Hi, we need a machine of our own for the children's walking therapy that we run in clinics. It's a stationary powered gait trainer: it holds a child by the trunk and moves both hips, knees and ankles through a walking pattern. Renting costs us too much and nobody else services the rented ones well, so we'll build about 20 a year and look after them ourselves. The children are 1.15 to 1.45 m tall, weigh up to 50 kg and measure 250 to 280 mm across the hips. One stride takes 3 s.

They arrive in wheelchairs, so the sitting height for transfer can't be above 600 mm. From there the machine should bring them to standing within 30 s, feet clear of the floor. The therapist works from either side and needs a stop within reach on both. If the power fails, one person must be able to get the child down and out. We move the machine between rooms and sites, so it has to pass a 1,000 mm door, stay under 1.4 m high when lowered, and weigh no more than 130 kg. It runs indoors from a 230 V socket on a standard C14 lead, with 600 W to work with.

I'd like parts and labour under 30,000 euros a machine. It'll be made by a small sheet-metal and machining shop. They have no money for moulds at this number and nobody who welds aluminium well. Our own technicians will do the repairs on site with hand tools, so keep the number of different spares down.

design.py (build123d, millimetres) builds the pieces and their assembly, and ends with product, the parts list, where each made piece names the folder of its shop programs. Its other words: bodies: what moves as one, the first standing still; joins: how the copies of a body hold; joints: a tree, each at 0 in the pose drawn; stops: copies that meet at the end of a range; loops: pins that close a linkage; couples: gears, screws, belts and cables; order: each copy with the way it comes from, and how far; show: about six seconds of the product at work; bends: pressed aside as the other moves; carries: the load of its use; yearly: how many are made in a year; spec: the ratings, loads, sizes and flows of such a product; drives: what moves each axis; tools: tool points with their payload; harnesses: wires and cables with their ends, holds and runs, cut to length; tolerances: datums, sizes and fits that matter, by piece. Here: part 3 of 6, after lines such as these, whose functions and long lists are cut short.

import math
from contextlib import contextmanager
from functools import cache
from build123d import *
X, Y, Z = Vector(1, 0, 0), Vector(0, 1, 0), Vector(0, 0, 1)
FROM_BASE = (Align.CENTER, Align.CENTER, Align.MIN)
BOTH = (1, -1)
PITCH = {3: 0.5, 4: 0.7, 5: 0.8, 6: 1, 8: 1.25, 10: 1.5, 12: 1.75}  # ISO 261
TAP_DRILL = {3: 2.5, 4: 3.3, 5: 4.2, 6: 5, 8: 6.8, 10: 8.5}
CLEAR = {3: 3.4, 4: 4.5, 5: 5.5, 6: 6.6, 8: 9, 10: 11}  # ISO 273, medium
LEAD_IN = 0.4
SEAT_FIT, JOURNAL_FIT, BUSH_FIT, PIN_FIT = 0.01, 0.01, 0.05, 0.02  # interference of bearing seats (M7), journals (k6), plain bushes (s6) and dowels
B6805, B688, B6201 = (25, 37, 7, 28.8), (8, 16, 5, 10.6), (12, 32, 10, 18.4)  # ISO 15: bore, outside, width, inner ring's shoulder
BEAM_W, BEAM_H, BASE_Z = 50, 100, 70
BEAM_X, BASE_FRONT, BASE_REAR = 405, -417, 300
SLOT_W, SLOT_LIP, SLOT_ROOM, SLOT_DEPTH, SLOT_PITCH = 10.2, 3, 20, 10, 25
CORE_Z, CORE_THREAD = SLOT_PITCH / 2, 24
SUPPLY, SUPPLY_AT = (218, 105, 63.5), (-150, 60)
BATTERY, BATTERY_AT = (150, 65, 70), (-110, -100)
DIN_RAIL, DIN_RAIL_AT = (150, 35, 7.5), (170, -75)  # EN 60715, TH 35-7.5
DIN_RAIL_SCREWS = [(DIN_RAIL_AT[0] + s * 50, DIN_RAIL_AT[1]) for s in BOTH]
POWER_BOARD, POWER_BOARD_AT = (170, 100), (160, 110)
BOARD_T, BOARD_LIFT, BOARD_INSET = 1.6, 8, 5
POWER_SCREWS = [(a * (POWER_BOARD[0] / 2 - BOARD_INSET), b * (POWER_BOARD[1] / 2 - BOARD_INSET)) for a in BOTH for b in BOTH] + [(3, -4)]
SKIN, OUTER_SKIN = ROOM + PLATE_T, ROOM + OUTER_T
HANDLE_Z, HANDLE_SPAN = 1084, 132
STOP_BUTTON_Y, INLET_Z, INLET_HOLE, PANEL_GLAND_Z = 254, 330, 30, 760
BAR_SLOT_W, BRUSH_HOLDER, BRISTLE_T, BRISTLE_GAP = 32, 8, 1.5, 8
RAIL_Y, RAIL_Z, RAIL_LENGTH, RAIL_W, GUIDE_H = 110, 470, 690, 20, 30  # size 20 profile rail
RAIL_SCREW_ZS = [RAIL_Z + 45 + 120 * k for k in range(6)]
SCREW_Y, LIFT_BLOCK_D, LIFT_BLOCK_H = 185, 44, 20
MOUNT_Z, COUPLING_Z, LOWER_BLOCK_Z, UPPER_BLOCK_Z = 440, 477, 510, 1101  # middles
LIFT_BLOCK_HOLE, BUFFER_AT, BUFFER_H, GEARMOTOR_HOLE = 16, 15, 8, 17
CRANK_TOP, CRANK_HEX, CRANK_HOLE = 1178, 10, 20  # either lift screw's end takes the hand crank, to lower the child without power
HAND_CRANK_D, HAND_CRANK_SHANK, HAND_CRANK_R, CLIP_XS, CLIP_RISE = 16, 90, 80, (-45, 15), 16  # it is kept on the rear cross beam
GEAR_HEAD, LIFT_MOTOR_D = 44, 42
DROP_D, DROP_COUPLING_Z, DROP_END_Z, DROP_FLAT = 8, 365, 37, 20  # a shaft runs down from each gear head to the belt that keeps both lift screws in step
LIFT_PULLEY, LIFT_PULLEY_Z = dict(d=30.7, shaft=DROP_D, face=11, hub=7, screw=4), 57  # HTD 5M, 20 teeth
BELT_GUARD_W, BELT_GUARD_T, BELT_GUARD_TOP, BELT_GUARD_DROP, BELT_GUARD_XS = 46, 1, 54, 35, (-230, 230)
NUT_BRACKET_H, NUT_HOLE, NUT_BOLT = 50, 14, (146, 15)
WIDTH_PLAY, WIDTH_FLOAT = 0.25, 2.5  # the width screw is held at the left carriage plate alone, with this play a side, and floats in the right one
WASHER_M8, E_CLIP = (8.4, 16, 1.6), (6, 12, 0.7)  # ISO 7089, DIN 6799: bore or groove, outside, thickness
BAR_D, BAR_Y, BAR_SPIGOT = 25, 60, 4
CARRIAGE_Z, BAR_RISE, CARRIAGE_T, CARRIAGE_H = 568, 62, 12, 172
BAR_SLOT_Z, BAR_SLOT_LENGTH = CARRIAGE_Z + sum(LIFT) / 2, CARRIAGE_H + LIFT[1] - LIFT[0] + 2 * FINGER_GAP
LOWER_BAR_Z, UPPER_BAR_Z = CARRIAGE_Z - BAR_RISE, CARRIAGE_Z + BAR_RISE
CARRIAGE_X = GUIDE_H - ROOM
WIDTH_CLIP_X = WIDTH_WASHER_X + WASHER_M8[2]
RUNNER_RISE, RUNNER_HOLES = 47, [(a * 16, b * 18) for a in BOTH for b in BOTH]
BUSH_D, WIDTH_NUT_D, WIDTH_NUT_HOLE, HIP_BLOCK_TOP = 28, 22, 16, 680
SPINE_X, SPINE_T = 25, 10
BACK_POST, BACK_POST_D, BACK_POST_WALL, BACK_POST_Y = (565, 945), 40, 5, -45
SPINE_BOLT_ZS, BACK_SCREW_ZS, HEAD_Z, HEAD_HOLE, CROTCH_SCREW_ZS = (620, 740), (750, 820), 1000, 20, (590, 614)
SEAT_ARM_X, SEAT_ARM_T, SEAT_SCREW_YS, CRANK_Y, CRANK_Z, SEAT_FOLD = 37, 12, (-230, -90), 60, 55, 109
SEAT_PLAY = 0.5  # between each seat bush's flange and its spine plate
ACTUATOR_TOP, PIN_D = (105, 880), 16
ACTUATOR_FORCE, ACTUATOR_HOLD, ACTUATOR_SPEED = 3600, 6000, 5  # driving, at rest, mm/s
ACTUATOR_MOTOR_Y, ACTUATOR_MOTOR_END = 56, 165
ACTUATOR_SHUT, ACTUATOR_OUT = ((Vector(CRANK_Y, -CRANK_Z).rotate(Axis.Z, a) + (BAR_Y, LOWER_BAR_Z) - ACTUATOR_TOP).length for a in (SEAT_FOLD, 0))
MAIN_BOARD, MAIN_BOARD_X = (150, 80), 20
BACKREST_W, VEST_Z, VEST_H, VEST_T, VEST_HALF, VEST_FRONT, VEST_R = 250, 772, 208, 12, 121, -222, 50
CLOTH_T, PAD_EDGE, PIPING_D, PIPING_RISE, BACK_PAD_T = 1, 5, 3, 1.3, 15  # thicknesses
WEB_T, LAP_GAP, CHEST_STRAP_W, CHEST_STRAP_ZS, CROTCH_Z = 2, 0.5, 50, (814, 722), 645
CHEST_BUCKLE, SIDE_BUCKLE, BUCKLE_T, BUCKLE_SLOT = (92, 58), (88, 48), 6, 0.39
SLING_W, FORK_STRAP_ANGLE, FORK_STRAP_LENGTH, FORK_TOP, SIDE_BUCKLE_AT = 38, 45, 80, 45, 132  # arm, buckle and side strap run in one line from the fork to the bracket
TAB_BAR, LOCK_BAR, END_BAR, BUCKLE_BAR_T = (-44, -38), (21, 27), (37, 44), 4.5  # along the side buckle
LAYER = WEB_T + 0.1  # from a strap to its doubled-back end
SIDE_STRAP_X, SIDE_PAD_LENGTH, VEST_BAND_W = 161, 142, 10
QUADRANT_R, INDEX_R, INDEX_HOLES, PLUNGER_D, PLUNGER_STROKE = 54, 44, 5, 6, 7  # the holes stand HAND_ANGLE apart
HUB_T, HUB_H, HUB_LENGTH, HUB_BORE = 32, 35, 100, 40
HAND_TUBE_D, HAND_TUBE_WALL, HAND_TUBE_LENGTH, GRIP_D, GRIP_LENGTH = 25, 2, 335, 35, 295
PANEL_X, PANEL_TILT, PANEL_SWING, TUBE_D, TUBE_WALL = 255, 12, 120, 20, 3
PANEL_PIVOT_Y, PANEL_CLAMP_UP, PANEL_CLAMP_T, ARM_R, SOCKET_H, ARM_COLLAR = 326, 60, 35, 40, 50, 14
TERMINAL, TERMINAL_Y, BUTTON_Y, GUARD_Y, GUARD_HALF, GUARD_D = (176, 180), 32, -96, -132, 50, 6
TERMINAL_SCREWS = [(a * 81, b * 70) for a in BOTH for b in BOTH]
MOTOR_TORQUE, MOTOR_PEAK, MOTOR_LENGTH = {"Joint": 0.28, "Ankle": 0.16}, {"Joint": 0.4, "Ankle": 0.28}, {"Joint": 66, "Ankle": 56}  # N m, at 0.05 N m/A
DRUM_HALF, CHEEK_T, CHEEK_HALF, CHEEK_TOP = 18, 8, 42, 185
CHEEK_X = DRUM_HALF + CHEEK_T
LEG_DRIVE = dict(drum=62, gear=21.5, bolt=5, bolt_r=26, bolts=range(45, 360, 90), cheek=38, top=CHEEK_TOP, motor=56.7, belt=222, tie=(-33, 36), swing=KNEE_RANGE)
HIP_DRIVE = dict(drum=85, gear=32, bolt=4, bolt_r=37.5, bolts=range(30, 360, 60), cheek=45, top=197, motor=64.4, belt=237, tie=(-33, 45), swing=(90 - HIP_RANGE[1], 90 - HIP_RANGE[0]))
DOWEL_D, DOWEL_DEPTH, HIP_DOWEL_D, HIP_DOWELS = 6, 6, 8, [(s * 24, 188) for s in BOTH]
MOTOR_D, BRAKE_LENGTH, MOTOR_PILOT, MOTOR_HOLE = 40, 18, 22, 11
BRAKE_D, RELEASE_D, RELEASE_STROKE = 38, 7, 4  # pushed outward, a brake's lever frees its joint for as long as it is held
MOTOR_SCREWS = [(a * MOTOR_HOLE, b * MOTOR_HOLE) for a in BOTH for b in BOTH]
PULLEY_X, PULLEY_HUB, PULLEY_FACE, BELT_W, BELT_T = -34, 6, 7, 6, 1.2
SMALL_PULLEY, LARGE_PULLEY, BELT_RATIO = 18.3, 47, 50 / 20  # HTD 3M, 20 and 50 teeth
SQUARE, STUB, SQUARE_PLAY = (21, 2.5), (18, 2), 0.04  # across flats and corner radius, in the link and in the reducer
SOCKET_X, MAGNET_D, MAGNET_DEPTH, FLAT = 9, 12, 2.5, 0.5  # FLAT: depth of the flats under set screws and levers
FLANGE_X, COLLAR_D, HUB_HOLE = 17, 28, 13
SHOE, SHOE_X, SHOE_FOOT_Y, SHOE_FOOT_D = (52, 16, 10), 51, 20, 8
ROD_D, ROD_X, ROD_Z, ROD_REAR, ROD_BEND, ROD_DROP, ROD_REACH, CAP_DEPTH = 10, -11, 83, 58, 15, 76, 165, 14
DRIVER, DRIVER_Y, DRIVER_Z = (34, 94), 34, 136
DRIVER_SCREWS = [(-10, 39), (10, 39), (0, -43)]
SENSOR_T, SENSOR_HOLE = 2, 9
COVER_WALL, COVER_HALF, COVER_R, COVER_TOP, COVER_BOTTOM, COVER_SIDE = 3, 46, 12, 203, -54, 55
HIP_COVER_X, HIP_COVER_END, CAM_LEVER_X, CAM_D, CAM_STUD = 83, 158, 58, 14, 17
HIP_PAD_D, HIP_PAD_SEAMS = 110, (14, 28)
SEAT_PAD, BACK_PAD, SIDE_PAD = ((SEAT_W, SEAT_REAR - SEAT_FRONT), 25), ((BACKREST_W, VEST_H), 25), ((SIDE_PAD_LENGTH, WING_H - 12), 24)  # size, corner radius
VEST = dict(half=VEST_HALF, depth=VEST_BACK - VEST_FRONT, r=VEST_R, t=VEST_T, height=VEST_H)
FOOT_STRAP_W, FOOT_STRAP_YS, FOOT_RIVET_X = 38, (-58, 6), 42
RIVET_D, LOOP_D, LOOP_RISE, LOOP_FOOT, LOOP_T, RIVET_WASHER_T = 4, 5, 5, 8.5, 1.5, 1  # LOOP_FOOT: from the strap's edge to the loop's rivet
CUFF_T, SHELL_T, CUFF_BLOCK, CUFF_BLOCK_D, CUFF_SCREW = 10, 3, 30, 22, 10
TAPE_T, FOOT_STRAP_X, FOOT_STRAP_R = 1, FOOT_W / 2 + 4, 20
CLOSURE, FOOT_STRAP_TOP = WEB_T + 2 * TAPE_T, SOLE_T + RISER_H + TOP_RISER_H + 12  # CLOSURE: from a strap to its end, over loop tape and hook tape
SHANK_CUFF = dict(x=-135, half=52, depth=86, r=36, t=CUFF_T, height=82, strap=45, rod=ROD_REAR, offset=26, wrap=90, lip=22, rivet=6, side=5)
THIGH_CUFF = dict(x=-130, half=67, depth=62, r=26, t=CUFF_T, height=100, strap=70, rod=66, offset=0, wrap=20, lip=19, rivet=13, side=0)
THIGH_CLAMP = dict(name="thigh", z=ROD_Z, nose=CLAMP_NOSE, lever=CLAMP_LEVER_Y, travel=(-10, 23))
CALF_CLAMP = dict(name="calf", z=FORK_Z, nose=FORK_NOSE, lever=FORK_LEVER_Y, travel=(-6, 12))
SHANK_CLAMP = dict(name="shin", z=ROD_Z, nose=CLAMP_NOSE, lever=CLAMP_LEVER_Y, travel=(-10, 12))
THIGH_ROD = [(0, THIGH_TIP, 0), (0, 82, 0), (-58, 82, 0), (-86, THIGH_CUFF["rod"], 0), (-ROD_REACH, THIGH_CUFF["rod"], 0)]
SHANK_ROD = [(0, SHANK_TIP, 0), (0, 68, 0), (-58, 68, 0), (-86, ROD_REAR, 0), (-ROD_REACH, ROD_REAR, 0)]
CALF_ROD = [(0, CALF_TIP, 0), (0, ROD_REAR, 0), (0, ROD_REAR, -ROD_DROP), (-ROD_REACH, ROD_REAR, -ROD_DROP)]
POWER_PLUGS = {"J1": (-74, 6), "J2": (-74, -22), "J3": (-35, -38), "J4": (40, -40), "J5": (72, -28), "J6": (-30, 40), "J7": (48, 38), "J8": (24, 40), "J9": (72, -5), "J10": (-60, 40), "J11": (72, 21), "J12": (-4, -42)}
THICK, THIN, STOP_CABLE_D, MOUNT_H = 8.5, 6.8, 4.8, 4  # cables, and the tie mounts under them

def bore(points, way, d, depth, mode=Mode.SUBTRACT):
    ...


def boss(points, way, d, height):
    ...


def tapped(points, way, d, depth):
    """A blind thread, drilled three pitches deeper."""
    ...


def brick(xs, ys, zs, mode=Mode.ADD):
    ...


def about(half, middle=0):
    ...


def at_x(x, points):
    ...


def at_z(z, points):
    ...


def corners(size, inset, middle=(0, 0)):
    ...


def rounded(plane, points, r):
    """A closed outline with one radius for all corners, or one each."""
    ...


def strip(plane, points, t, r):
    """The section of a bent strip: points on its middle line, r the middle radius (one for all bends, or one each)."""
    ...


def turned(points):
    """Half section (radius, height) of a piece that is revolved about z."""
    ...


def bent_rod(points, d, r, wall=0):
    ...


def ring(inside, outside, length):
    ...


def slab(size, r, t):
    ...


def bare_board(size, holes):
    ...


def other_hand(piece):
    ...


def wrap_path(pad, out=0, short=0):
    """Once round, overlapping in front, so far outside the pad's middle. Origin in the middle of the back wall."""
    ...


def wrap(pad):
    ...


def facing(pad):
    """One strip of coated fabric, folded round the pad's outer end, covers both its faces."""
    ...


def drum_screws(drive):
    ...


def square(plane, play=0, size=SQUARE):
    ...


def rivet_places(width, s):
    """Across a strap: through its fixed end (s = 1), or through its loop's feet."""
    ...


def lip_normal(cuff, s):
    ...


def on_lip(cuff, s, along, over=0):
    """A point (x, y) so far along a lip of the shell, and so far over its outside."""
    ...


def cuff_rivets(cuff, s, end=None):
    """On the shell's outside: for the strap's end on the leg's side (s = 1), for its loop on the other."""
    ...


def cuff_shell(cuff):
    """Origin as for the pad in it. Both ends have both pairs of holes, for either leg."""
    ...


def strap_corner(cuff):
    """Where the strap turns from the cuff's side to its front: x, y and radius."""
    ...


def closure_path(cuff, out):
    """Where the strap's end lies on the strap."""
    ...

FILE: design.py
def cuff_strap(cuff):
    """Riveted on the leg's side, led over the front and through the loop, and doubled back: hook tape on its end holds on loop tape on its front."""
    x, front, r = strap_corner(cuff)
    low, high, turn = WEB_T / 2, 2 * LOOP_RISE - WEB_T / 2, cuff["rivet"] - (LOOP_D + WEB_T) / 2
    side = x + high - low
    bends = [((x, front), r), ((-x, front), r), (on_lip(cuff, -1, turn, low), 3), (on_lip(cuff, -1, turn, high), 3)]
    if cuff["wrap"] < 90:
        side, slope = x + WEB_T + TAPE_T, math.tan(math.radians(cuff["wrap"]))
        inner, outer = (b - (k - a) * slope for k, (a, b) in ((x, on_lip(cuff, 1, 0, low)), (side, on_lip(cuff, 1, 0, high))))
        bends = [((x, inner), 4), *bends[:2], ((-x, inner), 4), *bends[2:], ((-side, outer), 6)]  # round the lips' edges
    _, *corner, end = closure_path(cuff, CLOSURE)
    bends += [((-side, front - CLOSURE), r + LAYER), *[(p, r + CLOSURE) for p in corner]]
    with BuildPart() as strap:
        extrude(strip(Plane.XY, [on_lip(cuff, 1, cuff["rivet"] - 10, low), *[p for p, _ in bends], end], WEB_T, tuple(k for _, k in bends)), cuff["strap"] / 2, both=True)
        bore(cuff_rivets(cuff, 1), lip_normal(cuff, 1), RIVET_D + 0.1, WEB_T)
    return strap.part


def make_thigh_shell():
    return cuff_shell(THIGH_CUFF)


def make_shank_shell():
    return cuff_shell(SHANK_CUFF)


def make_thigh_pad():
    return wrap(THIGH_CUFF)


def make_shank_pad():
    return wrap(SHANK_CUFF)


def make_thigh_facing():
    return facing(THIGH_CUFF)


def make_shank_facing():
    """The rivets' heads lie in holes of its outer side, under the pad."""
    with BuildPart() as cloth:
        add(facing(SHANK_CUFF))
        for s in BOTH:
            bore(cuff_rivets(SHANK_CUFF, s), X * -s, 2 * RIVET_D, SHELL_T + CLOTH_T)
    return cloth.part


def make_thigh_strap():
    return cuff_strap(THIGH_CUFF)


def make_shank_strap():
    return cuff_strap(SHANK_CUFF)


def make_foot_strap():
    """Fastened as a cuff's strap is, under the footplate."""
    x, low, top, r = FOOT_STRAP_X, -WEB_T / 2, FOOT_STRAP_TOP, FOOT_STRAP_R
    turn, under = (LOOP_D + WEB_T) / 2 - FOOT_RIVET_X, WEB_T / 2 - 2 * LOOP_RISE
    path = [(FOOT_RIVET_X - 12, low), (x, low), (x, top), (-x, top), (-x, low), (turn, low), (turn, under), (-x - LAYER, under), (-x - LAYER, top + CLOSURE), (x - r, top + CLOSURE)]
    with BuildPart() as strap:
        extrude(strip(Plane.XZ, path, WEB_T, (4, r, r, 4, 3, 3, 8, r + LAYER)), FOOT_STRAP_W / 2, both=True)
        bore([(FOOT_RIVET_X, y, 0) for y in rivet_places(FOOT_STRAP_W, 1)], -Z, RIVET_D + 0.1, WEB_T)
    return strap.part


def make_cuff_block():
    with BuildPart() as block:
        Box(CUFF_BLOCK, CUFF_BLOCK_D, CUFF_BLOCK)
        bore([(-CUFF_BLOCK / 2, 0, 0)], X, ROD_D + 0.2, CUFF_BLOCK)
        tapped([(0, -CUFF_BLOCK_D / 2, z) for z in about(CUFF_SCREW)], Y, 4, 11)
        bore([(0, CUFF_BLOCK_D / 2, 0)], -Y, 6, CUFF_BLOCK_D / 2)
    return block.part


def cuff_rod(points, clamp):
    """The lever bears on its flat, so that the cuff can't swing round. The flat's end stops it toward the front, the cap toward the rear."""
    forward, back = clamp["travel"]
    with BuildPart() as rod:
        add(bent_rod(points, ROD_D, ROD_BEND))
        brick((-ROD_D, FLAT - ROD_D / 2), (clamp["lever"] - back - 4, clamp["lever"] - forward + 2.6), about(ROD_D), Mode.SUBTRACT)
    return rod.part


def make_thigh_rod():
    return cuff_rod(THIGH_ROD, THIGH_CLAMP)


def make_shank_rod():
    return cuff_rod(SHANK_ROD, SHANK_CLAMP)


def make_calf_rod_left():
    return cuff_rod(CALF_ROD, CALF_CLAMP)


def make_calf_rod_right():
    return other_hand(make_calf_rod_left())


# Bought parts, to their catalogue sizes

CAP_HEAD = {3: (5.5, 2.5), 4: (7, 3), 5: (8.5, 4), 6: (10, 5), 8: (13, 6)}  # ISO 4762: head, key
BUTTON_HEAD = {3: (5.7, 2), 4: (7.6, 2.5), 5: (9.5, 3), 6: (10.5, 4), 8: (14, 5), 10: (17.5, 6)}  # ISO 7380
SLEEVE_FIT = 0.97  # soft caps and grips are this much under size
SET_KEY = {3: 1.5, 4: 2, 5: 2.5, 6: 3}  # ISO 4026


def hexagon(z, across, height, mode=Mode.ADD):
    with BuildSketch(Plane.XY.offset(z)) as section:
        RegularPolygon(across / 2, 6, major_radius=False)
    extrude(section.sketch, height, mode=mode)


def revolved(points):
    with BuildPart() as part:
        revolve(turned(points), Axis.Z)
    return part.part


def make_cap_screw(d, length):
    with BuildPart() as screw:
        r = CAP_HEAD[d][0] / 2
        revolve(turned([(0, -length), (d / 2, -length), (d / 2, 0), (r, 0), (r, d), (0, d)]), Axis.Z)
        hexagon(d, CAP_HEAD[d][1], -0.55 * d, Mode.SUBTRACT)
    return screw.part


def make_button_screw(d, length):
    with BuildPart() as screw:
        r, h = BUTTON_HEAD[d][0] / 2, 0.55 * d
        revolve(turned([(0, -length), (d / 2, -length), (d / 2, 0), (r, 0), (0.92 * r, 0.4 * h), (0.5 * r, h), (0, h)]), Axis.Z)
        hexagon(h, BUTTON_HEAD[d][1], -0.4 * d, Mode.SUBTRACT)
    return screw.part


def make_countersunk_screw(d, length):
    with BuildPart() as screw:
        revolve(turned([(0, -length), (d / 2, -length), (d / 2, -0.62 * d), (1.12 * d, 0), (0, 0)]), Axis.Z)
        hexagon(0, BUTTON_HEAD[d][1], -0.44 * d, Mode.SUBTRACT)
    return screw.part


def make_set_screw(d, length):
    with BuildPart() as screw:
        revolve(turned([(0, -length), (0.35 * d, -length), (d / 2, 0.15 * d - length), (d / 2, 0), (0, 0)]), Axis.Z)
        hexagon(0, SET_KEY[d], -0.4 * d, Mode.SUBTRACT)
    return screw.part


def make_tapping_screw(d, length):
    with BuildPart() as screw:
        revolve(turned([(0, -length), (0.1 * d, -length), (d / 2, 0.8 * d - length), (d / 2, 0), (0.95 * d, 0), (0.95 * d, 0.48 * d), (0.62 * d, 0.83 * d), (0, 0.83 * d)]), Axis.Z)
        for a, b in ((0.45, 0.1), (0.1, 0.45)):
            brick(about(a * d), about(b * d), (0.38 * d, d), Mode.SUBTRACT)
    return screw.part


def nut(d, across, height):
    with BuildPart() as part:
        hexagon(0, across, height)
        bore([(0, 0, 0)], Z, d, height)
    return part.part


def lock_nut(d, across, height, overall):
    with BuildPart() as part:
        add(nut(d, across, height))
        add(revolved([(d / 2, height), (0.47 * across, height), (0.4 * across, overall), (d / 2, overall)]))
    return part.part


def bearing_ring(size, inner):
    return ring(size[0], size[3], size[2]) if inner else ring(size[3] + 0.2, size[1], size[2])


def plain_pin(d, start, end):
    return revolved([(0, start), (d / 2, start), (d / 2, end), (0, end)])


def make_seat_bush():
    r, outside, flange = BAR_D / 2 + 0.03, (BUSH_D + BUSH_FIT) / 2, SPINE_X + SPINE_T + SEAT_PLAY - SEAT_ARM_X
    return revolved([(r, flange), (17.5, flange), (17.5, 0), (outside, 0), (outside, SEAT_ARM_T), (r, SEAT_ARM_T)])


def slot_nut(d):
    with BuildPart() as part:
        Box(22, 16, 6.8, align=FROM_BASE)
        bore([(0, 0, 0)], Z, d, 7)
    return part.part


def slot_strip(length):
    half = [(5, 0), (5, SLOT_LIP), (5.5, SLOT_LIP), (4.8, 4.5), (4, 4.5), (4, 1)]
    with BuildPart() as part:
        with BuildSketch(Plane.YZ):
            Polygon(*half, *[(-y, z) for y, z in half[::-1]], align=None)
        extrude(amount=length / 2, both=True)
    return part.part


def make_end_cap():
    with BuildPart() as cap:
        add(slab((BEAM_W, BEAM_H), 2, 3))
        boss([(0, y, 0) for y in about(CORE_Z)], -Z, TAP_DRILL[8] + 0.1, 10)  # ribbed pegs
    return cap.part


def make_levelling_pad():
    return revolved([(0, 0), (30, 0), (30, 7), (25, 12), (25, 15), (13, 25), (0, 25)])


def make_levelling_stem():
    with BuildPart() as stem:
        boss([(0, 0, 25)], Z, 10, BASE_Z - 11)
        hexagon(27, 14, 7)
    return stem.part


def cased(size):
    with BuildPart() as unit:
        Box(*size, align=FROM_BASE)
        bore(at_z(0, corners(size, 15)), Z, 4, 8)
    return unit.part


def make_din_rail():
    length, width, height = DIN_RAIL
    half = [(13.5, 0), (13.5, height - 1), (width / 2, height - 1), (width / 2, height), (12.5, height), (12.5, 1)]
    with BuildPart() as rail:
        with BuildSketch(Plane.YZ):
            Polygon(*half, *[(-y, z) for y, z in half[::-1]], align=None)
        extrude(amount=length / 2, both=True)
        bore([(x - DIN_RAIL_AT[0], 0, 0) for x, _ in DIN_RAIL_SCREWS], Z, CLEAR[4], 1)
    return rail.part


def rail_module(size):
    """Origin under the rail, whose flanges its foot hooks round."""
    _, width, height = DIN_RAIL
    with BuildPart() as module:
        brick(about(size[0] / 2), about(size[1] / 2), (2.5, 0.75 * size[2]))
        brick(about(size[0] / 2), about(22.5), (height, size[2] + 2.5))
        brick(about(size[0]), about(width / 2), (height - 1, height), Mode.SUBTRACT)
        brick(about(size[0]), about(width / 2 - 0.6), (0, height), Mode.SUBTRACT)
    return module.part


def make_column_handle():
    half = HANDLE_SPAN / 2
    with BuildPart() as handle:
        extrude(rounded(Plane.YZ, [(0, -half - 24), (0, half + 16), (-44, half - 14), (-44, 14 - half)], 5), 13, both=True)
        extrude(rounded(Plane.YZ, [(10, 8 - half), (10, half - 8), (-31, half - 24), (-31, 24 - half)], 6), 13, both=True, mode=Mode.SUBTRACT)
        chamfer(handle.edges().filter_by(lambda e: abs(e.center().X) > 12), 2.5)
        bore([(0, 0, z) for z in about(half)], -Y, CLEAR[6], 50)
        bore([(0, -8, z) for z in about(half)], -Y, 11.5, 50)
    return handle.part


def make_lift_rail():
    with BuildPart() as rail:
        brick((0, 17.5), about(RAIL_W / 2), (0, RAIL_LENGTH))
        for s in BOTH:
            brick((7, 12), (s * 7.5, s * RAIL_W / 2), (0, RAIL_LENGTH), Mode.SUBTRACT)
        bore([(0, 0, z - RAIL_Z) for z in RAIL_SCREW_ZS], X, 6, 10)
    return rail.part

def make_runner_block():
    with BuildPart() as block:
        brick((4.6, GUIDE_H), about(22), about(38.75))
        brick((0, 17.55), about(RAIL_W / 2 + 0.05), about(40), Mode.SUBTRACT)
        for s in BOTH:
            brick((7.05, 11.95), (s * 7.55, s * 11), about(38.75))
        bore(at_x(GUIDE_H, RUNNER_HOLES), -X, 5, 7)
    return block.part


def make_lift_screw():
    low, high = LOWER_BLOCK_Z + LIFT_BLOCK_H / 2, UPPER_BLOCK_Z - LIFT_BLOCK_H / 2
    steps = [(0, COUPLING_Z + 2), (6, COUPLING_Z + 2), (6, low), (8.5, low), (10, low + 3), (10, high - 3), (8.5, high), (6, high), (6, CRANK_TOP - 15), (0, CRANK_TOP - 15)]
    with BuildPart() as screw:
        revolve(turned([(r, z - CARRIAGE_Z) for r, z in steps]), Axis.Z)
        hexagon(CRANK_TOP - CARRIAGE_Z, CRANK_HEX, -15)
    return screw.part


def make_crank_plug():
    r = CRANK_HOLE / 2 / SLEEVE_FIT
    return revolved([(0, -5), (r - 1, -5), (r, -3), (r, 0), (r + 2, 0), (r + 1, 1.5), (0, 1.5)])


def brush_frame(t, rim, opening):
    """Origin in the middle of the bars' slot."""
    with BuildPart() as frame:
        Box(t, BAR_SLOT_W + 2 * rim, BAR_SLOT_LENGTH + 2 * rim)
        Box(t, opening, BAR_SLOT_LENGTH, mode=Mode.SUBTRACT)
    return frame.part


def make_brush_holder():
    with BuildPart() as holder:
        add(brush_frame(BRUSH_HOLDER, BRUSH_HOLDER, BAR_SLOT_W))
        add(make_brush_bristles(), mode=Mode.SUBTRACT)
    return holder.part


def make_brush_bristles():
    """They part round the bars; the width screw's neck runs between their tips."""
    with BuildPart() as bristles:
        add(brush_frame(BRISTLE_T, 5, BRISTLE_GAP))
        bore([(-BRISTLE_T, 0, z - BAR_SLOT_Z) for z in (LOWER_BAR_Z, UPPER_BAR_Z)], X, BAR_D, 2 * BRISTLE_T)
    return bristles.part


def make_lift_nut():
    with BuildPart() as part:
        add(slab((44, 44), 4, -10))
        boss([(0, 0, 0)], Z, 26, 40)
        bore([(0, 0, -10)], Z, 20.1, 50)
        bore([(s * NUT_HOLE, s * NUT_HOLE, 0) for s in BOTH], -Z, CLEAR[5], 10)
    return part.part


def make_lift_motor():
    """Origin on the gear head's flange. The output shaft stands out of both its faces."""
    r, head = LIFT_MOTOR_D / 2, GEAR_HEAD / 2
    case = revolved([(0, head), (r, head), (r, 50), (r - 2, 52), (r, 54), (r, 130), (17, 130), (17, 147), (0, 147)])
    with BuildPart() as motor:
        brick(about(head), about(head), (-GEAR_HEAD, 0))
        boss([(0, 0, 0)], Z, 24.96, 3)
        with Locations(Plane((0, 0, -head), z_dir=-Y)):
            add(case)
        bore([(0, 0, -GEAR_HEAD)], Z, 10.1, GEAR_HEAD + 3)
        bore([(0, y, 0) for y in about(GEARMOTOR_HOLE)], -Z, 4, 8)
    return motor.part


def make_coupling(lower, upper):
    return revolved([(lower / 2, -18), (12.5, -18), (12.5, -5), (11, -5), (11, 5), (12.5, 5), (12.5, 18), (upper / 2, 18), (upper / 2, 0), (lower / 2, 0)])


def make_hand_crank():
    """Origin in its socket's mouth. Its shank lifts the arm over the stop button."""
    with BuildPart() as crank:
        boss([(0, 0, 0)], Z, HAND_CRANK_D, HAND_CRANK_SHANK)
        with BuildSketch(Plane.XY.offset(HAND_CRANK_SHANK)), Locations((HAND_CRANK_R / 2, 0)):
            SlotCenterToCenter(HAND_CRANK_R, HAND_CRANK_D + 4)
        extrude(amount=5)
        boss([(HAND_CRANK_R, 0, HAND_CRANK_SHANK + 5)], Z, HAND_CRANK_D + 2, 65)
        hexagon(0, CRANK_HEX + 0.1, 14, Mode.SUBTRACT)
    return crank.part


def make_crank_clip():
    with BuildPart() as clip:
        brick(about(7), about(HAND_CRANK_D / 2 + 1.5), (0, CLIP_RISE + 4))
        bore([(-7, 0, CLIP_RISE)], X, HAND_CRANK_D, 14)
        brick(about(7), about(HAND_CRANK_D / 2 - 0.6), (CLIP_RISE, 2 * CLIP_RISE), Mode.SUBTRACT)
        bore([(0, 0, 0)], Z, CLEAR[5], 3)
        bore([(0, 0, 3)], Z, 10, CLIP_RISE)
    return clip.part


def make_width_screw():
    """z points to the left column, where its journal runs on through the carriage plate and has the clip's groove."""
    plate, neck, r, journal = BEAM_X + CARRIAGE_X, BEAM_X - SKIN, BRISTLE_GAP / 2 - 0.25, 3.98
    groove, flank = E_CLIP[0] / 2, WIDTH_CLIP_X + E_CLIP[2] + 0.05
    half = lambda room: [(6, neck - BRUSH_HOLDER), (r, neck - BRUSH_HOLDER), (r, neck), (6, neck), (6, plate - room), (journal, plate - room)]
    held = half(WIDTH_PLAY) + [(journal, WIDTH_CLIP_X), (groove, WIDTH_CLIP_X), (groove, flank), (journal, flank), (journal, flank + 2), (0, flank + 2)]
    floating = half(WIDTH_FLOAT) + [(journal, plate + CARRIAGE_T), (0, plate + CARRIAGE_T)]
    return revolved([(a, -b) for a, b in floating[::-1]] + held)


def make_width_clip():
    """Open toward +x."""
    with BuildPart() as clip:
        add(ring(*E_CLIP))
        brick((0, E_CLIP[1]), about(0.85 * E_CLIP[0] / 2), (0, E_CLIP[2]), Mode.SUBTRACT)
    return clip.part


def make_width_nut():
    with BuildPart() as part:
        boss([(0, 0, 0)], Z, 42, 5)
        boss([(0, 0, 0)], -Z, WIDTH_NUT_D, 25)
        bore([(0, 0, 5)], -Z, 12.1, 30)
        bore([(x, 0, 0) for x in about(WIDTH_NUT_HOLE)], Z, CLEAR[4], 5)
    return part.part


def with_set_screw(profile, z, d):
    """A turned part with a radial thread along +x."""
    with BuildPart() as part:
        revolve(turned(profile), Axis.Z)
        bore([(0, 0, z)], X, d, 40)
    return part.part


def make_width_knob():
    return with_set_screw([(6, 0), (14, 0), (14, 14), (27, 16), (30, 19), (30, 31), (27, 34), (6, 34)], 7, 6)


def make_set_collar():
    return with_set_screw([(BAR_D / 2, 0), (20.5, 0), (20.5, 12), (BAR_D / 2, 12)], 6, 6)


def make_arm_collar():
    return with_set_screw([(TUBE_D / 2, 0), (16, 0), (16, ARM_COLLAR), (TUBE_D / 2, ARM_COLLAR)], ARM_COLLAR / 2, 6)


def pulley(d, shaft, face=PULLEY_FACE, hub=PULLEY_HUB, screw=3):
    r, neck, end = d / 2, shaft / 2 + 5, hub + face + 1
    return with_set_screw([(shaft / 2, 0), (neck, 0), (neck, hub), (r + 2.5, hub), (r + 2.5, hub + 1), (r, hub + 1), (r, end), (r + 2.5, end), (r + 2.5, end + 1), (shaft / 2, end + 1)], hub / 2, screw)


def make_toothed_belt(centres, large=LARGE_PULLEY, small=SMALL_PULLEY, width=BELT_W, t=BELT_T):
    lean = (large - small) / 2 / centres
    with BuildPart() as belt:
        with BuildSketch():
            for out, mode in ((t, Mode.ADD), (0, Mode.SUBTRACT)):
                wheels = ((0, large / 2 + out), (centres, small / 2 + out))
                (a, b), (c, d) = [[(x + r * lean, s * r * math.sqrt(1 - lean ** 2)) for s in BOTH] for x, r in wheels]
                with BuildLine():
                    ThreePointArc(a, (-wheels[0][1], 0), b)
                    Line(b, d)
                    ThreePointArc(d, (sum(wheels[1]), 0), c)
                    Line(c, a)
                make_face(mode=mode)
        extrude(amount=width / 2, both=True)
    return belt.part


def reducer_holes(drive, s):
    return [(z, y, s * DRUM_HALF) for y, z in drum_screws(drive)]


def make_reducer_ring(drive):
    """x points up the link. Each face has a spigot, a dowel hole and threads."""
    r, gear, spigot, end = drive["drum"] / 2, drive["gear"], B6805[1] / 2 - 0.02, CHEEK_X - B6805[2]
    face = [(16.5, DRUM_HALF), (16.5, end), (spigot - 0.3, end), (spigot, end - 0.3), (spigot, DRUM_HALF), (r, DRUM_HALF)]
    with BuildPart() as case:
        revolve(turned([(6, -DRUM_HALF), *[(a, -b) for a, b in face], *face[::-1], (15, DRUM_HALF), (15, 15), (gear, 15), (gear, -14), (6, -14)]), Axis.Z)
        for s in BOTH:
            bore(reducer_holes(drive, s), Z * -s, drive["bolt"], 10)
            bore([(-drive["bolt_r"], 0, s * DRUM_HALF)], Z * -s, DOWEL_D, DOWEL_DEPTH)
    return case.part


def make_reducer_flange(drive):
    r = drive["gear"] - 0.1
    with BuildPart() as flange:
        revolve(turned([(0, 5), (r, 5), (r, 14.9), (14.9, 14.9), (14.9, FLANGE_X), (0, FLANGE_X)]), Axis.Z)
        extrude(square(Plane.XY.offset(SOCKET_X - 0.5), size=STUB), 10, mode=Mode.SUBTRACT)
        chamfer(flange.faces().sort_by(Axis.Z)[-1].inner_wires()[0].edges(), LEAD_IN)
    return flange.part


def make_reducer_eccentric(drive, throw):
    """The input shaft with two cycloid discs, half a turn apart; without throw, with the hip's wave generator."""
    with BuildPart() as shaft:
        revolve(turned([(0, -49), (4, -49), (4, -19), (5.2, -19), (5.95, -18), (5.95, 4.9), (0, 4.9)]), Axis.Z)
        boss([(throw, 0, -13.9), (-throw, 0, -3.6)], Z, 2 * (drive["gear"] - throw - 0.2), 8.5)
        brick((-5, FLAT - 4), about(4), (-49, PULLEY_X), Mode.SUBTRACT)
    return shaft.part


def make_motor_stator(length):
    with BuildPart() as motor:
        r = MOTOR_D / 2
        revolve(turned([(3.05, -2), (MOTOR_PILOT / 2, -2), (MOTOR_PILOT / 2, 0), (r, 0), (r, length), (3.05, length), (3.05, length - 8), (10.5, length - 8), (10.5, 8), (3.05, 8)]), Axis.Z)
        bore(at_z(0, MOTOR_SCREWS), Z, 3, 7)
    return motor.part


def make_motor_rotor(length, tail):
    with BuildPart() as rotor:
        revolve(turned([(0, -31), (3, -31), (3, 8.1), (10, 8.1), (10, length - 8.1), (3, length - 8.1), (3, length + tail + 7), (0, length + tail + 7)]), Axis.Z)
        brick((-4, FLAT - 3), about(3), (-31, PULLEY_X + DRUM_HALF), Mode.SUBTRACT)
    return rotor.part


def make_motor_brake():
    with BuildPart() as brake:
        add(ring(6.4, BRAKE_D, BRAKE_LENGTH))
        bore([(BRAKE_D / 2, 0, BRAKE_LENGTH / 2)], -X, 4, 7)
    return brake.part


def make_brake_lever():
    r, end = RELEASE_D / 2, COVER_HALF + 2 - BRAKE_D / 2
    return revolved([(0, -6), (2, -6), (2, 0), (r, 0), (r, end - 1), (r - 1, end), (0, end)])


@cache
def make_motor_encoder():
    return revolved([(3.2, 0), (15, 0), (15, 11), (14, 12), (0, 12), (0, 8), (3.2, 8)])


def make_angle_sensor():
    with BuildPart() as sensor:
        add(slab((26, 16), 3, 5))
        bore([(x, 0, 0) for x in about(SENSOR_HOLE)], Z, 3, 5)
    return sensor.part


def make_seat_actuator():
    """z runs from the upper pin toward the rod's eye. The motor lies beside the tube; the hexagon at the back takes the hand crank."""
    half = SPINE_X - 0.2
    with BuildPart() as case:
        revolve(turned([(0, 10), (10, 10), (18, 18), (18, ACTUATOR_SHUT - 18), (11.05, ACTUATOR_SHUT - 18), (11.05, 70), (0, 70)]), Axis.Z)
        with BuildSketch(Plane.XY.offset(18)), Locations((0, ACTUATOR_MOTOR_Y / 2)):
            SlotCenterToCenter(ACTUATOR_MOTOR_Y, 48, rotation=90)
        extrude(amount=47)
        boss([(0, ACTUATOR_MOTOR_Y, ACTUATOR_MOTOR_END)], -Z, 46, 100)
        boss([(-half, 0, 0)], X, 28, 2 * half)
        bore([(-SPINE_X, 0, 0)], X, PIN_D + 0.1, 2 * SPINE_X)
        with BuildSketch(Plane.XZ), Locations((0, 40)):
            RegularPolygon(CRANK_HEX / 2, 6, major_radius=False)
        extrude(amount=38)
    return case.part


def make_actuator_rod():
    with BuildPart() as rod:
        boss([(0, 0, -5)], -Z, 22, ACTUATOR_SHUT - 75)
        boss([(-13, 0, 0)], X, 28, 26)
        bore([(-13, 0, 0)], X, PIN_D + 0.1, 26)
    return rod.part


def make_clamp_lever(d, stud):
    """Origin under the hub; the handle points along +x."""
    with BuildPart() as lever:
        revolve(turned([(0, -stud), (0.35 * d, -stud), (d / 2, 1 - stud), (d / 2, 0), (d / 2 + 2.5, 0), (d / 2 + 2.5, 5), (d / 2 + 3.5, 5), (d / 2 + 3.5, 21), (d / 2, 23), (0, 23)]), Axis.Z)
        extrude(rounded(Plane.XZ, [(0, 10), (46, 25), (46, 32), (0, 21)], 2.5), 4, both=True)
    return lever.part


def make_cam_lever():
    """Origin under its thrust sleeve. Folding the handle pushes the sleeve along the stud."""
    r, rise = CAM_D / 2, CAM_LEVER_X - SHOE_X
    side = Plane.XZ.shift_origin((0, 0, rise))
    with BuildPart() as lever:
        revolve(turned([(0, -CAM_STUD), (3, -CAM_STUD), (3, 0), (r, 0), (r, rise), (r - 1, rise + 1), (0, rise + 1)]), Axis.Z)
        boss([(0, -r, rise + r)], Y, CAM_D, CAM_D)
        extrude(rounded(side, [(0, 4), (56, 6), (64, 2), (67, 6), (58, 13), (0, 13.5)], 1.5), 6, both=True)
        for s in BOTH:
            extrude(rounded(side.offset(5 * s), [(10, 6.5), (55, 7.5), (55, 11), (10, 11.5)], 1.5), 2 * s, dir=-Y, mode=Mode.SUBTRACT)
            boss([(0, s * r, rise + r)], Y * s, 6, 0.5)  # pivot pin
    return lever.part


def make_knob(stud):
    with BuildPart() as knob:
        revolve(turned([(0, -stud), (2, -stud), (3, 1 - stud), (3, 0), (6, 0), (6, 8), (13, 8), (13, 18), (11, 20), (0, 20)]), Axis.Z)
        with Locations((0, 0, 14)), PolarLocations(14, 12):
            Cylinder(1.8, 14, mode=Mode.SUBTRACT)
    return knob.part


def make_cuff_knob():
    with BuildPart() as knob:
        revolve(turned([(0, -7), (2, -7), (3, -6), (3, 0), (13, 0), (13, 8), (12, 9), (0, 9)]), Axis.Z)
        with PolarLocations(14, 12):
            Cylinder(1.8, 20, mode=Mode.SUBTRACT)
    return knob.part


def make_plunger_body():
    """Origin on the face that it is screwed against."""
    nose, r = 1 - HUB_T, PLUNGER_D / 2 + 0.03
    with BuildPart() as body:
        hexagon(0, 14, 5)
        boss([(0, 0, nose)], Z, 12, -nose)
        bore([(0, 0, nose)], Z, 2 * r, 2 * HUB_T)
        bore([(0, 0, -15)], Z, 8.5, PLUNGER_STROKE + 2)
    return body.part


def make_plunger_pin():
    tip, r = 1 - HUB_T - PLUNGER_STROKE, PLUNGER_D / 2
    return revolved([(0, tip), (r - 0.5, tip), (r, tip + 0.5), (r, -15), (4, -15), (4, -13), (r, -13), (r, 5), (7, 5), (7, 14), (12.5, 17), (12.5, 21), (9, 24), (0, 24)])


def make_rod_cap():
    r = ROD_D / 2 * SLEEVE_FIT
    return revolved([(r, -CAP_DEPTH), (7, -CAP_DEPTH), (7, 2), (5.5, 4), (0, 4), (0, 0), (r, 0)])


def make_grip():
    r = HAND_TUBE_D / 2 * SLEEVE_FIT
    return revolved([(r, 5 - GRIP_LENGTH), (15, 5 - GRIP_LENGTH), (GRIP_D / 2, 13 - GRIP_LENGTH), (GRIP_D / 2, 1), (14, 5), (0, 5), (0, 0), (r, 0)])


def make_tube_plug():
    r = (TUBE_D / 2 - TUBE_WALL) / SLEEVE_FIT
    return revolved([(0, -10), (r, -10), (r, 0), (TUBE_D / 2, 0), (TUBE_D / 2 - 1, 3), (0, 3)])


def make_post_cap():
    with BuildPart() as cap:
        add(slab((2 * SPINE_X, BACK_POST_D), 2, 4))
        add(slab((2 * (SPINE_X - BACK_POST_WALL) + 0.4, BACK_POST_D - 2 * BACK_POST_WALL + 0.4), 2, -10))
    return cap.part


def make_buckle(length, width):
    with BuildPart() as buckle:
        add(slab((length, width), 6, BUCKLE_T))
        with BuildSketch() as shell:
            RectangleRounded(0.55 * length, width - 2, 5)
        extrude(amount=11)
        chamfer(buckle.edges().group_by(Axis.Z)[-1], 2)
        boss([(0.03 * length, 0, 11)], Z, 0.6 * width, 0.8)
        with BuildSketch(Plane.XY.offset(11)), Locations((-0.2 * length, 0)):
            SlotOverall(18, 7, rotation=90)  # lock button
        extrude(amount=1.5)
        bore([(0, y, 0) for y in about(0.58 * width)], Z, 0.42 * width, 12)
        with GridLocations(2 * BUCKLE_SLOT * length, 0, 2, 1):
            Box(4, width - 7, 20, mode=Mode.SUBTRACT)
    return buckle.part


def make_side_buckle():
    """Origin under the webbing, in its middle. The socket has one bar, the tongue a ladder lock."""
    length, width = SIDE_BUCKLE
    socket = (TAB_BAR[1] + 6, LOCK_BAR[0] - 5)
    with BuildPart() as buckle:
        with Locations((0, 0, -2)):
            add(slab(SIDE_BUCKLE, 2, 11))
        for span in ((-length, socket[0]), (socket[1], length)):
            brick(span, about(SLING_W / 2 + 0.75), about(10), Mode.SUBTRACT)
        with BuildSketch(Plane.XZ):
            for (a, b), z in ((TAB_BAR, (WEB_T - BUCKLE_BAR_T) / 2), (LOCK_BAR, WEB_T), (END_BAR, WEB_T + LAYER)):
                with Locations((a, z)):
                    RectangleRounded(b - a, BUCKLE_BAR_T, 2, align=Align.MIN)
        extrude(amount=width / 2 - 2.5, both=True)
        with BuildSketch(Plane.XY.offset(9)), Locations((sum(socket) / 2, 0)):
            RectangleRounded(socket[1] - socket[0] - 2, width - 2, 5)
        extrude(amount=3)
        chamfer(buckle.edges().group_by(Axis.Z)[-1], 2)
        bore([(sum(socket) / 2, y, -2) for y in about(0.58 * width)], Z, 0.42 * width, 14)
    return buckle.part


def make_vest_band():
    out = (VEST_T + CLOTH_T) / 2
    _, (x, y), *path = wrap_path(VEST, out, short=4)
    with BuildPart() as band:
        extrude(strip(Plane.XY, [(x, y + VEST_R), *path], CLOTH_T, VEST_R + out), VEST_BAND_W / 2, both=True)
    return band.part


def make_rivet(grip):
    with BuildPart() as rivet:
        with BuildSketch(Plane.XZ):
            with BuildLine():
                r, head, rise = RIVET_D / 2, 3.5, 2.4
                Polyline((head, 0), (r, 0), (r, -grip), (head, -grip))
                TangentArc((0, rise), (head, 0), tangent=X)
                TangentArc((0, -grip - rise), (head, -grip), tangent=X)
                Line((0, rise), (0, -grip - rise))
            make_face()
        revolve(axis=Axis.Z)
    return rivet.part


def make_strap_loop(width):
    """It stands on z = 0, with its bar along x."""
    leg, feet = (width + LOOP_D) / 2, [(x, 0, 0) for x in rivet_places(width, -1)]
    with BuildPart() as loop:
        add(bent_rod([(-leg, 0, 0), (-leg, 0, LOOP_RISE), (leg, 0, LOOP_RISE), (leg, 0, 0)], LOOP_D, 3))
        with BuildSketch(), GridLocations(width + 2 * LOOP_FOOT - 3, 0, 2, 1):
            SlotCenterToCenter(3, LOOP_FOOT)
        extrude(amount=LOOP_T)
        bore(feet, Z, RIVET_D + 0.1, LOOP_T)
    return loop.part


def make_cuff_tape(cuff, layer):
    """Layer 0 is the loop tape, layer 1 the hook tape over it."""
    out = (WEB_T + TAPE_T) / 2 + layer * TAPE_T
    with BuildPart() as tape:
        extrude(strip(Plane.XY, closure_path(cuff, out), TAPE_T, strap_corner(cuff)[2] + out), cuff["strap"] / 2, both=True)
    return tape.part


def make_foot_tape(layer):
    z = FOOT_STRAP_TOP + WEB_T / 2 + layer * TAPE_T
    with BuildPart() as tape:
        brick(about(FOOT_STRAP_X - FOOT_STRAP_R), about(FOOT_STRAP_W / 2), (z, z + TAPE_T))
    return tape.part


def make_piping(pad):
    """Along the edge of the facing's inner side."""
    out = (CLOTH_T - pad["t"]) / 2
    return bent_rod([(x, y, 0) for x, y in wrap_path(pad, out)], PIPING_D, pad["r"] + out)


def make_side_piping():
    (length, width), r, out = *SIDE_PAD, CLOTH_T + PIPING_RISE
    with BuildPart() as piping:
        with BuildSketch(Plane.XY.offset(PIPING_D / 2), mode=Mode.PRIVATE) as seam:
            RectangleRounded(length + 2 * out, width + 2 * out, r + out)
        with BuildSketch(Plane.XZ), Locations((length / 2 + out, PIPING_D / 2)):
            Circle(PIPING_D / 2)
        sweep(path=seam.sketch.face().outer_wire())
    return piping.part


def make_hip_piping():
    with BuildPart() as piping:
        Torus(HIP_PAD_D / 2 + CLOTH_T + PIPING_RISE, PIPING_D / 2)
    return piping.part


def make_headrest():
    """Origin on its back. Two wings hold the temples, two the jaw."""
    with BuildPart() as rest:
        with BuildPart() as cushion:
            brick(about(66), (-42, 0), about(50))
            fillet(cushion.edges(), 16)
            for plane, at, size in ((Plane.YZ, (-21, 0), (42, 100)), (Plane.XZ.offset(21), (0, 0), (132, 100))):
                with BuildSketch(plane), Locations(at):
                    RectangleRounded(size[0] + 2, size[1] + 2, 17)  # seams
                extrude(amount=PIPING_D / 2, both=True)
            split(bisect_by=Plane.XZ)
        for size, r, at, tilt, splay in (((32, 112, 52), 14, (62, -64, 20), -6, 10), ((42, 108, 62), 19, (64, -62, -43), 24, 14)):
            with BuildPart(mode=Mode.PRIVATE) as wing:
                Box(*size)
                fillet(wing.edges(), r)
                with BuildSketch(Plane.YZ):
                    RectangleRounded(size[1] + PIPING_D, size[2] + PIPING_D, r + PIPING_D / 2)  # piping
                extrude(amount=PIPING_D / 2, both=True)
            with Locations(*[Location((s * at[0], *at[1:]), (tilt, 0, s * splay)) for s in BOTH]):
                add(wing.part)
        bore([(0, 0, z) for z in about(HEAD_HOLE)], -Y, 6, 12)
    return rest.part


def make_cable_gland(cable):
    with BuildPart() as gland:
        revolve(turned([(0, -13), (8, -13), (8, 6), (10, 6), (10, 17), (7, 22), (0, 22)]), Axis.Z)
        hexagon(0, 20, 4)
        bore([(0, 0, -13)], Z, 11, 20)
        bore([(0, 0, 0)], Z, cable, 22)
    return gland.part


def make_tie_mount():
    with BuildPart() as mount:
        Box(16, 10, MOUNT_H, align=FROM_BASE)
        brick(about(2.5), about(5), (1, MOUNT_H - 1), Mode.SUBTRACT)
    return mount.part


def make_stop_button():
    return revolved([(0, -32), (11, -32), (11, 2), (12.5, 2), (12.5, 9), (15, 11), (15, 26), (12, 29), (0, 29)])


def make_push_button():
    return revolved([(0, -28), (11, -28), (11, 0), (15, 0), (15, 3), (13, 6), (10, 6), (10, 8), (0, 8)])


def make_key_switch():
    with BuildPart() as switch:
        add(make_push_button())
        brick(about(1.2), about(10), (8, 30))
    return switch.part


def make_mains_inlet():
    with BuildPart() as inlet:
        add(slab((70, 34), 4, 3))
        brick(about(24), about(14), (-36, 0))
        brick((-20, -4), about(12), (-13, 3), Mode.SUBTRACT)  # IEC 60320 C14
        brick((8, 20), about(9), (3, 6))
        bore([(x, 0, 0) for x in about(INLET_HOLE)], Z, CLEAR[3], 3)
    return inlet.part


def make_terminal():
    with BuildPart() as terminal:
        add(slab(TERMINAL, 8, 7))
        brick(about(TERMINAL[0] / 2 - 13), about(TERMINAL[1] / 2 - 8), (-24, 0))
        brick(about(50), about(78), (5.5, 7), Mode.SUBTRACT)
        boss([(s * 68, y, 7) for s in BOTH for y in (-57, -19, 19, 57)], Z, 16, 2)
        bore(at_z(0, TERMINAL_SCREWS), Z, 4, 6)
    return terminal.part


# Pieces: material and finish of what is made, catalogue name of what is bought

ALUMINIUM, SHEET, PROFILE, STAINLESS = "aluminium 6061-T6", "aluminium 5052-H32", "aluminium 6063-T6", "stainless steel 304"
BRIGHT, BLUE, BLACK = "aluminium", "#1b2f7a anodised aluminium", "#1d1d1f anodised aluminium"
POWDER, GLOSS, UPHOLSTERY, WEBBING = "#1d1d1f paint", "#08080a paint", "#b9b9be fabric", "#141414 fabric"
MADE = [
    (PROFILE, BRIGHT, "Side beam, Cross beam, Front post, Rear post"),
    (PROFILE, BLACK, "Back post"),
    (SHEET, BRIGHT, "Deck, Tray, Belt guard, Outer plate, Inner plate, Box pan, Box lid, Sensor plate"),
    (SHEET, POWDER, "Column liner left, Column liner right, Column band left, Column band right"),
    (SHEET, BLACK, "Seat board, Footplate, Thigh shell, Shank shell"),
    (SHEET, "#b9b9be paint", "Back plate"),
    (ALUMINIUM, BRIGHT, "Band block, Bush block, Bearing block, Gearmotor mount, Nut bracket, Carriage plate, Box end, Outer cheek, Inner cheek, Hip outer cheek, Hip inner cheek, Bridge, Board block, Cover post, Ankle plate, Slide guide, Clamp shoe"),
    ("aluminium 7075-T6", BRIGHT, "Link bar"),
    ("aluminium 7075-T6", BLUE, "Seat pin"),
    (ALUMINIUM, BLUE, "Fork block, Clamp block, Cuff block, Foot spacer, Seat arm, Hand bracket"),
    (ALUMINIUM, BLACK, "Hip block, Spine plate, Headrest stem, Hand hub, Panel socket, Panel clamp"),
    ("mild steel S235", "zinc steel", "Nut bar"),
    ("alloy steel 42CrMo4", "chrome", "Carriage bar"),  # quenched and tempered
    ("alloy steel 42CrMo4", "chrome", "Thigh rod, Shank rod, Calf rod left, Calf rod right, Foot rod"),
    ("alloy steel 42CrMo4", "blackened steel", "Joint shaft"),
    ("stainless steel 303", "stainless steel", "Idle hub, Stop rod, Actuator pin, Drop shaft"),
    (STAINLESS, "stainless steel", "Button guard"),
    ("mild steel S235", POWDER, "Panel arm, Strap bracket"),
    ("alloy steel 42CrMo4", POWDER, "Hand tube"),
    ("acetal (POM)", "black plastic", "Foot carrier"),
    ("PET", "white plastic", "Slide shim"),
    ("ABS", GLOSS, "Hip cover outer, Hip cover inner, " + ", ".join(f"{a} cover {b} {c}" for a in ("Thigh", "Shank") for b in ("front", "rear") for c in ("left", "right"))),
    ("PETG", "#1d1d1f plastic", "Panel back, Panel front"),
    ("PETG", "#2b9fdc plastic", "Riser, Top riser"),
    ("foam", "#d9d4c0 plastic", "Backrest, Hip pad, Seat pad, Side pad"),
    ("fabric", UPHOLSTERY, "Backrest cover, Hip pad cover, Vest facing, Thigh facing, Shank facing"),  # coated with polyurethane, to wipe clean
    ("fabric", "#252528 fabric", "Seat cover, Side cover"),
    ("fabric", UPHOLSTERY, "Vest, Thigh pad, Shank pad"),  # spacer fabric
    ("fabric", WEBBING, "Saddle pad"),  # spacer fabric with a coated face, laminated to the webbing
    ("fabric", WEBBING, "Chest strap, Side strap, Strap doubler, Buckle tab, Crotch strap, Thigh strap, Shank strap, Foot strap"),
    ("FR4", "green", "Driver board, Main board, Power board"),
]
PIECES = {name: {"folder": name.lower().replace(" ", "_"), "material": material, "finish": finish} for material, finish, names in MADE for name in names.split(", ")}


def make_driver_board():
    return bare_board(DRIVER, DRIVER_SCREWS)


def make_main_board():
    return bare_board(MAIN_BOARD, corners(MAIN_BOARD, BOARD_INSET))


def make_power_board():
    x, y = POWER_PLUGS["J2"]
    return bare_board(POWER_BOARD, POWER_SCREWS + [(k, y - 3.2) for k in about(6.2, x)])  # pegs of the Mega-Fit header


def threads(points, way, d, length, male=False, pitch=None):
    return [{"male": male, "d": d, "pitch": pitch or PITCH[d], "from": list(p), "to": list(Vector(p) + way * length)} for p in points]


def stud(d, length, pitch=None):
    return threads([(0, 0, 0)], -Z, d, length, True, pitch)


def buy(name, what, finish=None, grams=None, holes=None, **more):
    PIECES[name] = {k: v for k, v in dict(bought=what, finish=finish, grams=grams, threads=holes, **more).items() if v}


RATIO, REDUCER_TORQUE = {"hip": 160, "knee": 71, "ankle": 59}, {"hip": 87, "knee": 35, "ankle": 35}
DRIVE = {"hip": HIP_DRIVE, "knee": LEG_DRIVE, "ankle": LEG_DRIVE}
ORIGIN, PLASTIC = [(0, 0, 0)], "black plastic"
for joint, ratio in RATIO.items():
    gearing, grams = ("size 25 high-torque strain wave", (800, 150, 220)) if joint == "hip" else ("cycloidal", (400, 90, 150))
    unit = f"{gearing} reducer {ratio}:1, {DRIVE[joint]['drum']} x 36, sealed, {REDUCER_TORQUE[joint]} N m without end"
    buy(f"{joint.title()} reducer ring", unit, "blackened steel", grams[0], [t for s in BOTH for t in threads(reducer_holes(DRIVE[joint], s), Z * -s, DRIVE[joint]["bolt"], 10)])
    buy(f"{joint.title()} reducer flange", unit, "steel", grams[1])
    buy(f"{joint.title()} reducer eccentric", unit, "steel", grams[2])
for kind, watts, fitted, grams in (("Joint", 120, "hand-release spring brake and absolute encoder", (355, 105)), ("Ankle", 70, "absolute encoder", (300, 90))):
    unit = f"brushless servo motor 24 V {watts} W, {MOTOR_TORQUE[kind]} N m, 4000 rpm, with {fitted}"
    buy(f"{kind} motor stator", unit, "steel", grams[0], threads(at_z(0, MOTOR_SCREWS), Z, 3, 7))
    buy(f"{kind} motor rotor", unit, "steel", grams[1])
    buy(f"{kind} motor encoder", unit, PLASTIC, 15)
buy("Joint motor brake", PIECES["Joint motor stator"]["bought"], "blackened steel", 90, threads([(BRAKE_D / 2, 0, BRAKE_LENGTH / 2)], -X, 4, 7))
buy("Brake lever", "screw-in release lever M4", "blackened steel", 9, stud(4, 6))
for name, size in (("Joint", 6805), ("Input", 688), ("Lift", 6201)):
    buy(f"{name} bearing inner", f"BEARING {size}")
    buy(f"{name} bearing outer", f"BEARING {size}")
for name, grams in (("Short", 6), ("Middle", 12), ("Long", 22)):
    buy(f"{name} slot strip", "slot cover strip for slot 10, cut to length", PLASTIC, grams, material="PP")
for name, length in (("Lock knob", 20), ("Toe knob", 50), ("Foot knob", 160)):
    buy(name, f"knurled knob M6x{length}", PLASTIC, 10 + length // 5, stud(6, length))
for d in (5, 10):
    buy(f"Slot nut M{d}", f"slot nut M{d} for slot 10", "zinc steel", 15, threads(ORIGIN, Z, d, 6.8))
buy("End cap", "end cap for profile 50 x 100", PLASTIC, 18, material="PA6")
buy("Levelling pad", "levelling foot 60, M10", PLASTIC, 45)
buy("Levelling stem", "levelling foot 60, M10", "zinc steel", 42, threads([(0, 0, 34)], Z, 10, BASE_Z - 20, True))
buy("Power supply", "medical power supply 230 V to 24 V 600 W", "aluminium", 1570, threads(at_z(0, corners(SUPPLY, 15)), Z, 4, 8))
buy("Battery", "LiFePO4 buffer module 24 V 4 Ah, 20 A, for wiring across a supply, with charger, protection and thermistor", PLASTIC, 1100, threads(at_z(0, corners(BATTERY, 15)), Z, 4, 8))
buy("Safety relay", "two-channel safety relay 24 V with monitored reset, two 6 A contacts, for DIN rail", "yellow plastic", 200)
buy("Contactor", "modular contactor, 24 V coil with suppressor, 25 A at 24 V DC, with mirror contact, for DIN rail", "light grey plastic", 210)
buy("DIN rail", "DIN rail TH 35-7.5, cut to length", "zinc steel", 52)
buy("Rail end stop", "end stop for DIN rail", "light grey plastic", 8)
buy("Nut M4", "ISO4032 M4")
buy("Earth nut", "ISO4032 M4")
buy("Nut M6", "ISO4032 M6")
buy("Switch nut", "lock nut M8x1", "zinc steel", 3, threads(ORIGIN, Z, 8, 4, pitch=1))
buy("Stop washer", "ISO7089 M5")
buy("Washer M5", "ISO7089 M5")
buy("Board spacer", "hexagon standoff M3x8, tapped through", "brass", 1.2, threads(ORIGIN, Z, 3, BOARD_LIFT))
buy("Nut M3", "ISO4032 M3")
buy("Lock nut M5", "ISO7040 M5")
buy("Lock nut M6", "ISO7040 M6")
buy("Strap washer", "wide washer 5.3 x 20 x 1.5", "stainless steel", 3.5)
buy("Strap spacer", "spacer 5.3 x 20 x 16", "aluminium", 13)
buy("Liner spacer", "spacer 4.3 x 8 x 12", "aluminium", 1)
buy("Column handle", "bridge handle, 132 centres", "#303034 plastic", 70, material="PA6-GF30")
buy("Lift rail", "profile rail guide size 20, tapped from below, with two blocks", "steel", 1520, threads([(0, 0, z - RAIL_Z) for z in RAIL_SCREW_ZS], X, 6, 10))
buy("Runner block", PIECES["Lift rail"]["bought"], "steel", 300, threads(at_x(GUIDE_H, RUNNER_HOLES), -X, 5, 7))
buy("Crank plug", "blanking plug 20", "black rubber", 2, material="TPE")
buy("Brush holder", "self-adhesive brush seal for a slot of 32, two rows, cut to length", PLASTIC, 70, material="PVC")
buy("Brush bristles", PIECES["Brush holder"]["bought"], PLASTIC, 28, material="PA6", flexible=True)
buy("Lift screw", "lead screw Tr20x4 with hexagon end and bronze nut", "steel", 1265)
buy("Lift nut", PIECES["Lift screw"]["bought"], "bronze", 200)
buy("Lift motor", "brushless servo motor 24 V 100 W with 12:1 right-angle gear head, double output shaft, 2.4 N m, and absolute encoder", "blackened steel", 960, threads([(0, y, 0) for y in about(GEARMOTOR_HOLE)], -Z, 4, 8))
buy("Lift motor shaft", PIECES["Lift motor"]["bought"], "steel", 67)
buy("Coupling", "clamp coupling 10 to 12, 5 N m", "aluminium", 35)
buy("Drop coupling", "clamp coupling 8 to 10, 5 N m", "aluminium", 38)
buy("Lift pulley", "toothed pulley HTD 20-5M-09, bore 8", "aluminium", 28, threads([(DROP_D / 2, 0, LIFT_PULLEY["hub"] / 2)], X, 4, 5))
buy("Lift belt", "toothed belt HTD 1720-5M-9", "black rubber", 58, material="rubber CR")
buy("Guard spacer", "hexagon standoff M4x35, tapped through", "aluminium", 3, threads(ORIGIN, Z, 4, BELT_GUARD_DROP))
buy("Hand crank", "hand crank 80 with long hexagon socket 10", "blackened steel", 190)
buy("Crank clip", "spring clip for 16", PLASTIC, 3, material="PA6")
buy("Buffer", "FOOT 10x8", "black rubber")
buy("End switch", "inductive end switch M8x1, 24 V NPN, 2 mm on all metals, with lead", "steel", 20, stud(8, 36, 1))
buy("Width screw", "lead screw Tr12x3, right and left hand, with two nuts", "steel", 590)
buy("Width nut", PIECES["Width screw"]["bought"], "bronze", 100)
buy("Width clip", f"DIN6799 {E_CLIP[0]}")
buy("Width knob", "hand knob 60, bore 12", PLASTIC, 70, threads([(6, 0, 7)], X, 6, 8))

buy("Set collar", "set collar 25", "blackened steel", 75, threads([(BAR_D / 2, 0, 6)], X, 6, 8))
buy("Arm collar", "set collar 20", "blackened steel", 50, threads([(TUBE_D / 2, 0, ARM_COLLAR / 2)], X, 6, 6))
buy("Hip bush", "plain bush 25 x 28 x 36", "bronze", 35, material="phosphor bronze")
buy("Seat bush", "flanged plain bush 25 x 28 x 12", "bronze", 18, material="phosphor bronze")
buy("Screw bush", "plain bush 8 x 10 x 12", "bronze", 3, material="phosphor bronze")
buy("Seat actuator", f"linear actuator 24 V 72 W, {ACTUATOR_FORCE} N at {ACTUATOR_SPEED} mm/s, stroke 130, self-locking to {ACTUATOR_HOLD} N, with end switches, position potentiometer and a hexagon for winding by hand", "dark grey paint", 1250)
buy("Actuator rod", PIECES["Seat actuator"]["bought"], "chrome", 280)
buy("Motor pulley", "toothed pulley HTD 20-3M-06, bore 6", "aluminium", 8, threads([(3, 0, PULLEY_HUB / 2)], X, 3, 5))
buy("Reducer pulley", "toothed pulley HTD 50-3M-06, bore 8", "aluminium", 42, threads([(4, 0, PULLEY_HUB / 2)], X, 3, 5))
for name, drive in (("Hip belt", HIP_DRIVE), ("Toothed belt", LEG_DRIVE)):
    buy(name, f"toothed belt HTD {drive['belt']}-3M-6", "black rubber", 3, material="rubber CR")
buy("Sensor magnet", "diametral magnet 6 x 2 in aluminium holder 12 x 3", "aluminium", 1.2)
buy("Riser magnet", "MAGNET 18x3")
buy("Angle sensor", "absolute magnetic angle sensor 12 bit, 24 V, two redundant PWM outputs, NPN open collector, with lead", PLASTIC, 6, threads([(x, 0, 0) for x in about(SENSOR_HOLE)], Z, 3, 5))
buy("Tie pin", "ISO2338 5x50")
buy("Datum pin", "ISO2338 6x10")
buy("Hip dowel", "ISO2338 8x50")
for name, length in (("Joint dowel", 14), ("Ankle dowel", 20)):
    buy(name, f"hardened dowel pin {DOWEL_D} m6 x {length}, ISO 8734", "steel", round(0.22 * length))
buy("Hand stop pin", "hardened dowel pin 10 m6 x 35, ISO 8734", "steel", 21)
buy("Stop dowel", "hardened dowel pin 8 m6 x 14, ISO 8734", "steel", 5.5)
buy("Hand dowel", "hardened dowel pin 8 m6 x 28, ISO 8734", "steel", 11)
buy("Plunger body", "spring-loaded index plunger M12x1.5, hardened pin 6", "blackened steel", 16, stud(12, HUB_T - 1, 1.5))
buy("Plunger pin", PIECES["Plunger body"]["bought"], PLASTIC, 18)
buy("Clamp lever", "adjustable clamp lever M6x12", PLASTIC, 22, stud(6, 12))
buy("Cuff knob", "flat knurled thumb screw M6x7", BLUE, 13, stud(6, 7))
buy("Panel lever", "adjustable clamp lever M6x16", PLASTIC, 23, stud(6, 16))
buy("Hand lever", "adjustable clamp lever M8x32", PLASTIC, 45, stud(8, 32))
buy("Stem lever", "adjustable clamp lever M8x50", PLASTIC, 52, stud(8, 50))
buy("Stem pin", "ISO2338 8x50")
buy("Washer M8", "ISO7089 M8")
buy("Headrest spacer", "spacer 6.6 x 20 x 40", "aluminium", 30)
buy("Cam lever", "cam lever M6 with thrust sleeve, 2 kN", PLASTIC, 30, stud(6, CAM_STUD))
buy("Rod cap", "push-on end cap 10", "black rubber", 3, material="TPE")
buy("Tube plug", "plug for tube 20 x 3", "black rubber", 2, material="TPE")
buy("Post cap", "plug for tube 50 x 40 x 5", "black rubber", 9, material="TPE")
buy("Grip", "foam grip 35 x 295, bore 25", "#2a2a2d rubber", 35, material="foam")
buy("Chest buckle", "side release buckle 50 with lock button", PLASTIC, 30)
buy("Side buckle", "side release buckle 38 with ladder lock, 1.5 kN", PLASTIC, 26)
buy("Vest band", "binding tape 10, cut to length", WEBBING, 4, material="fabric")
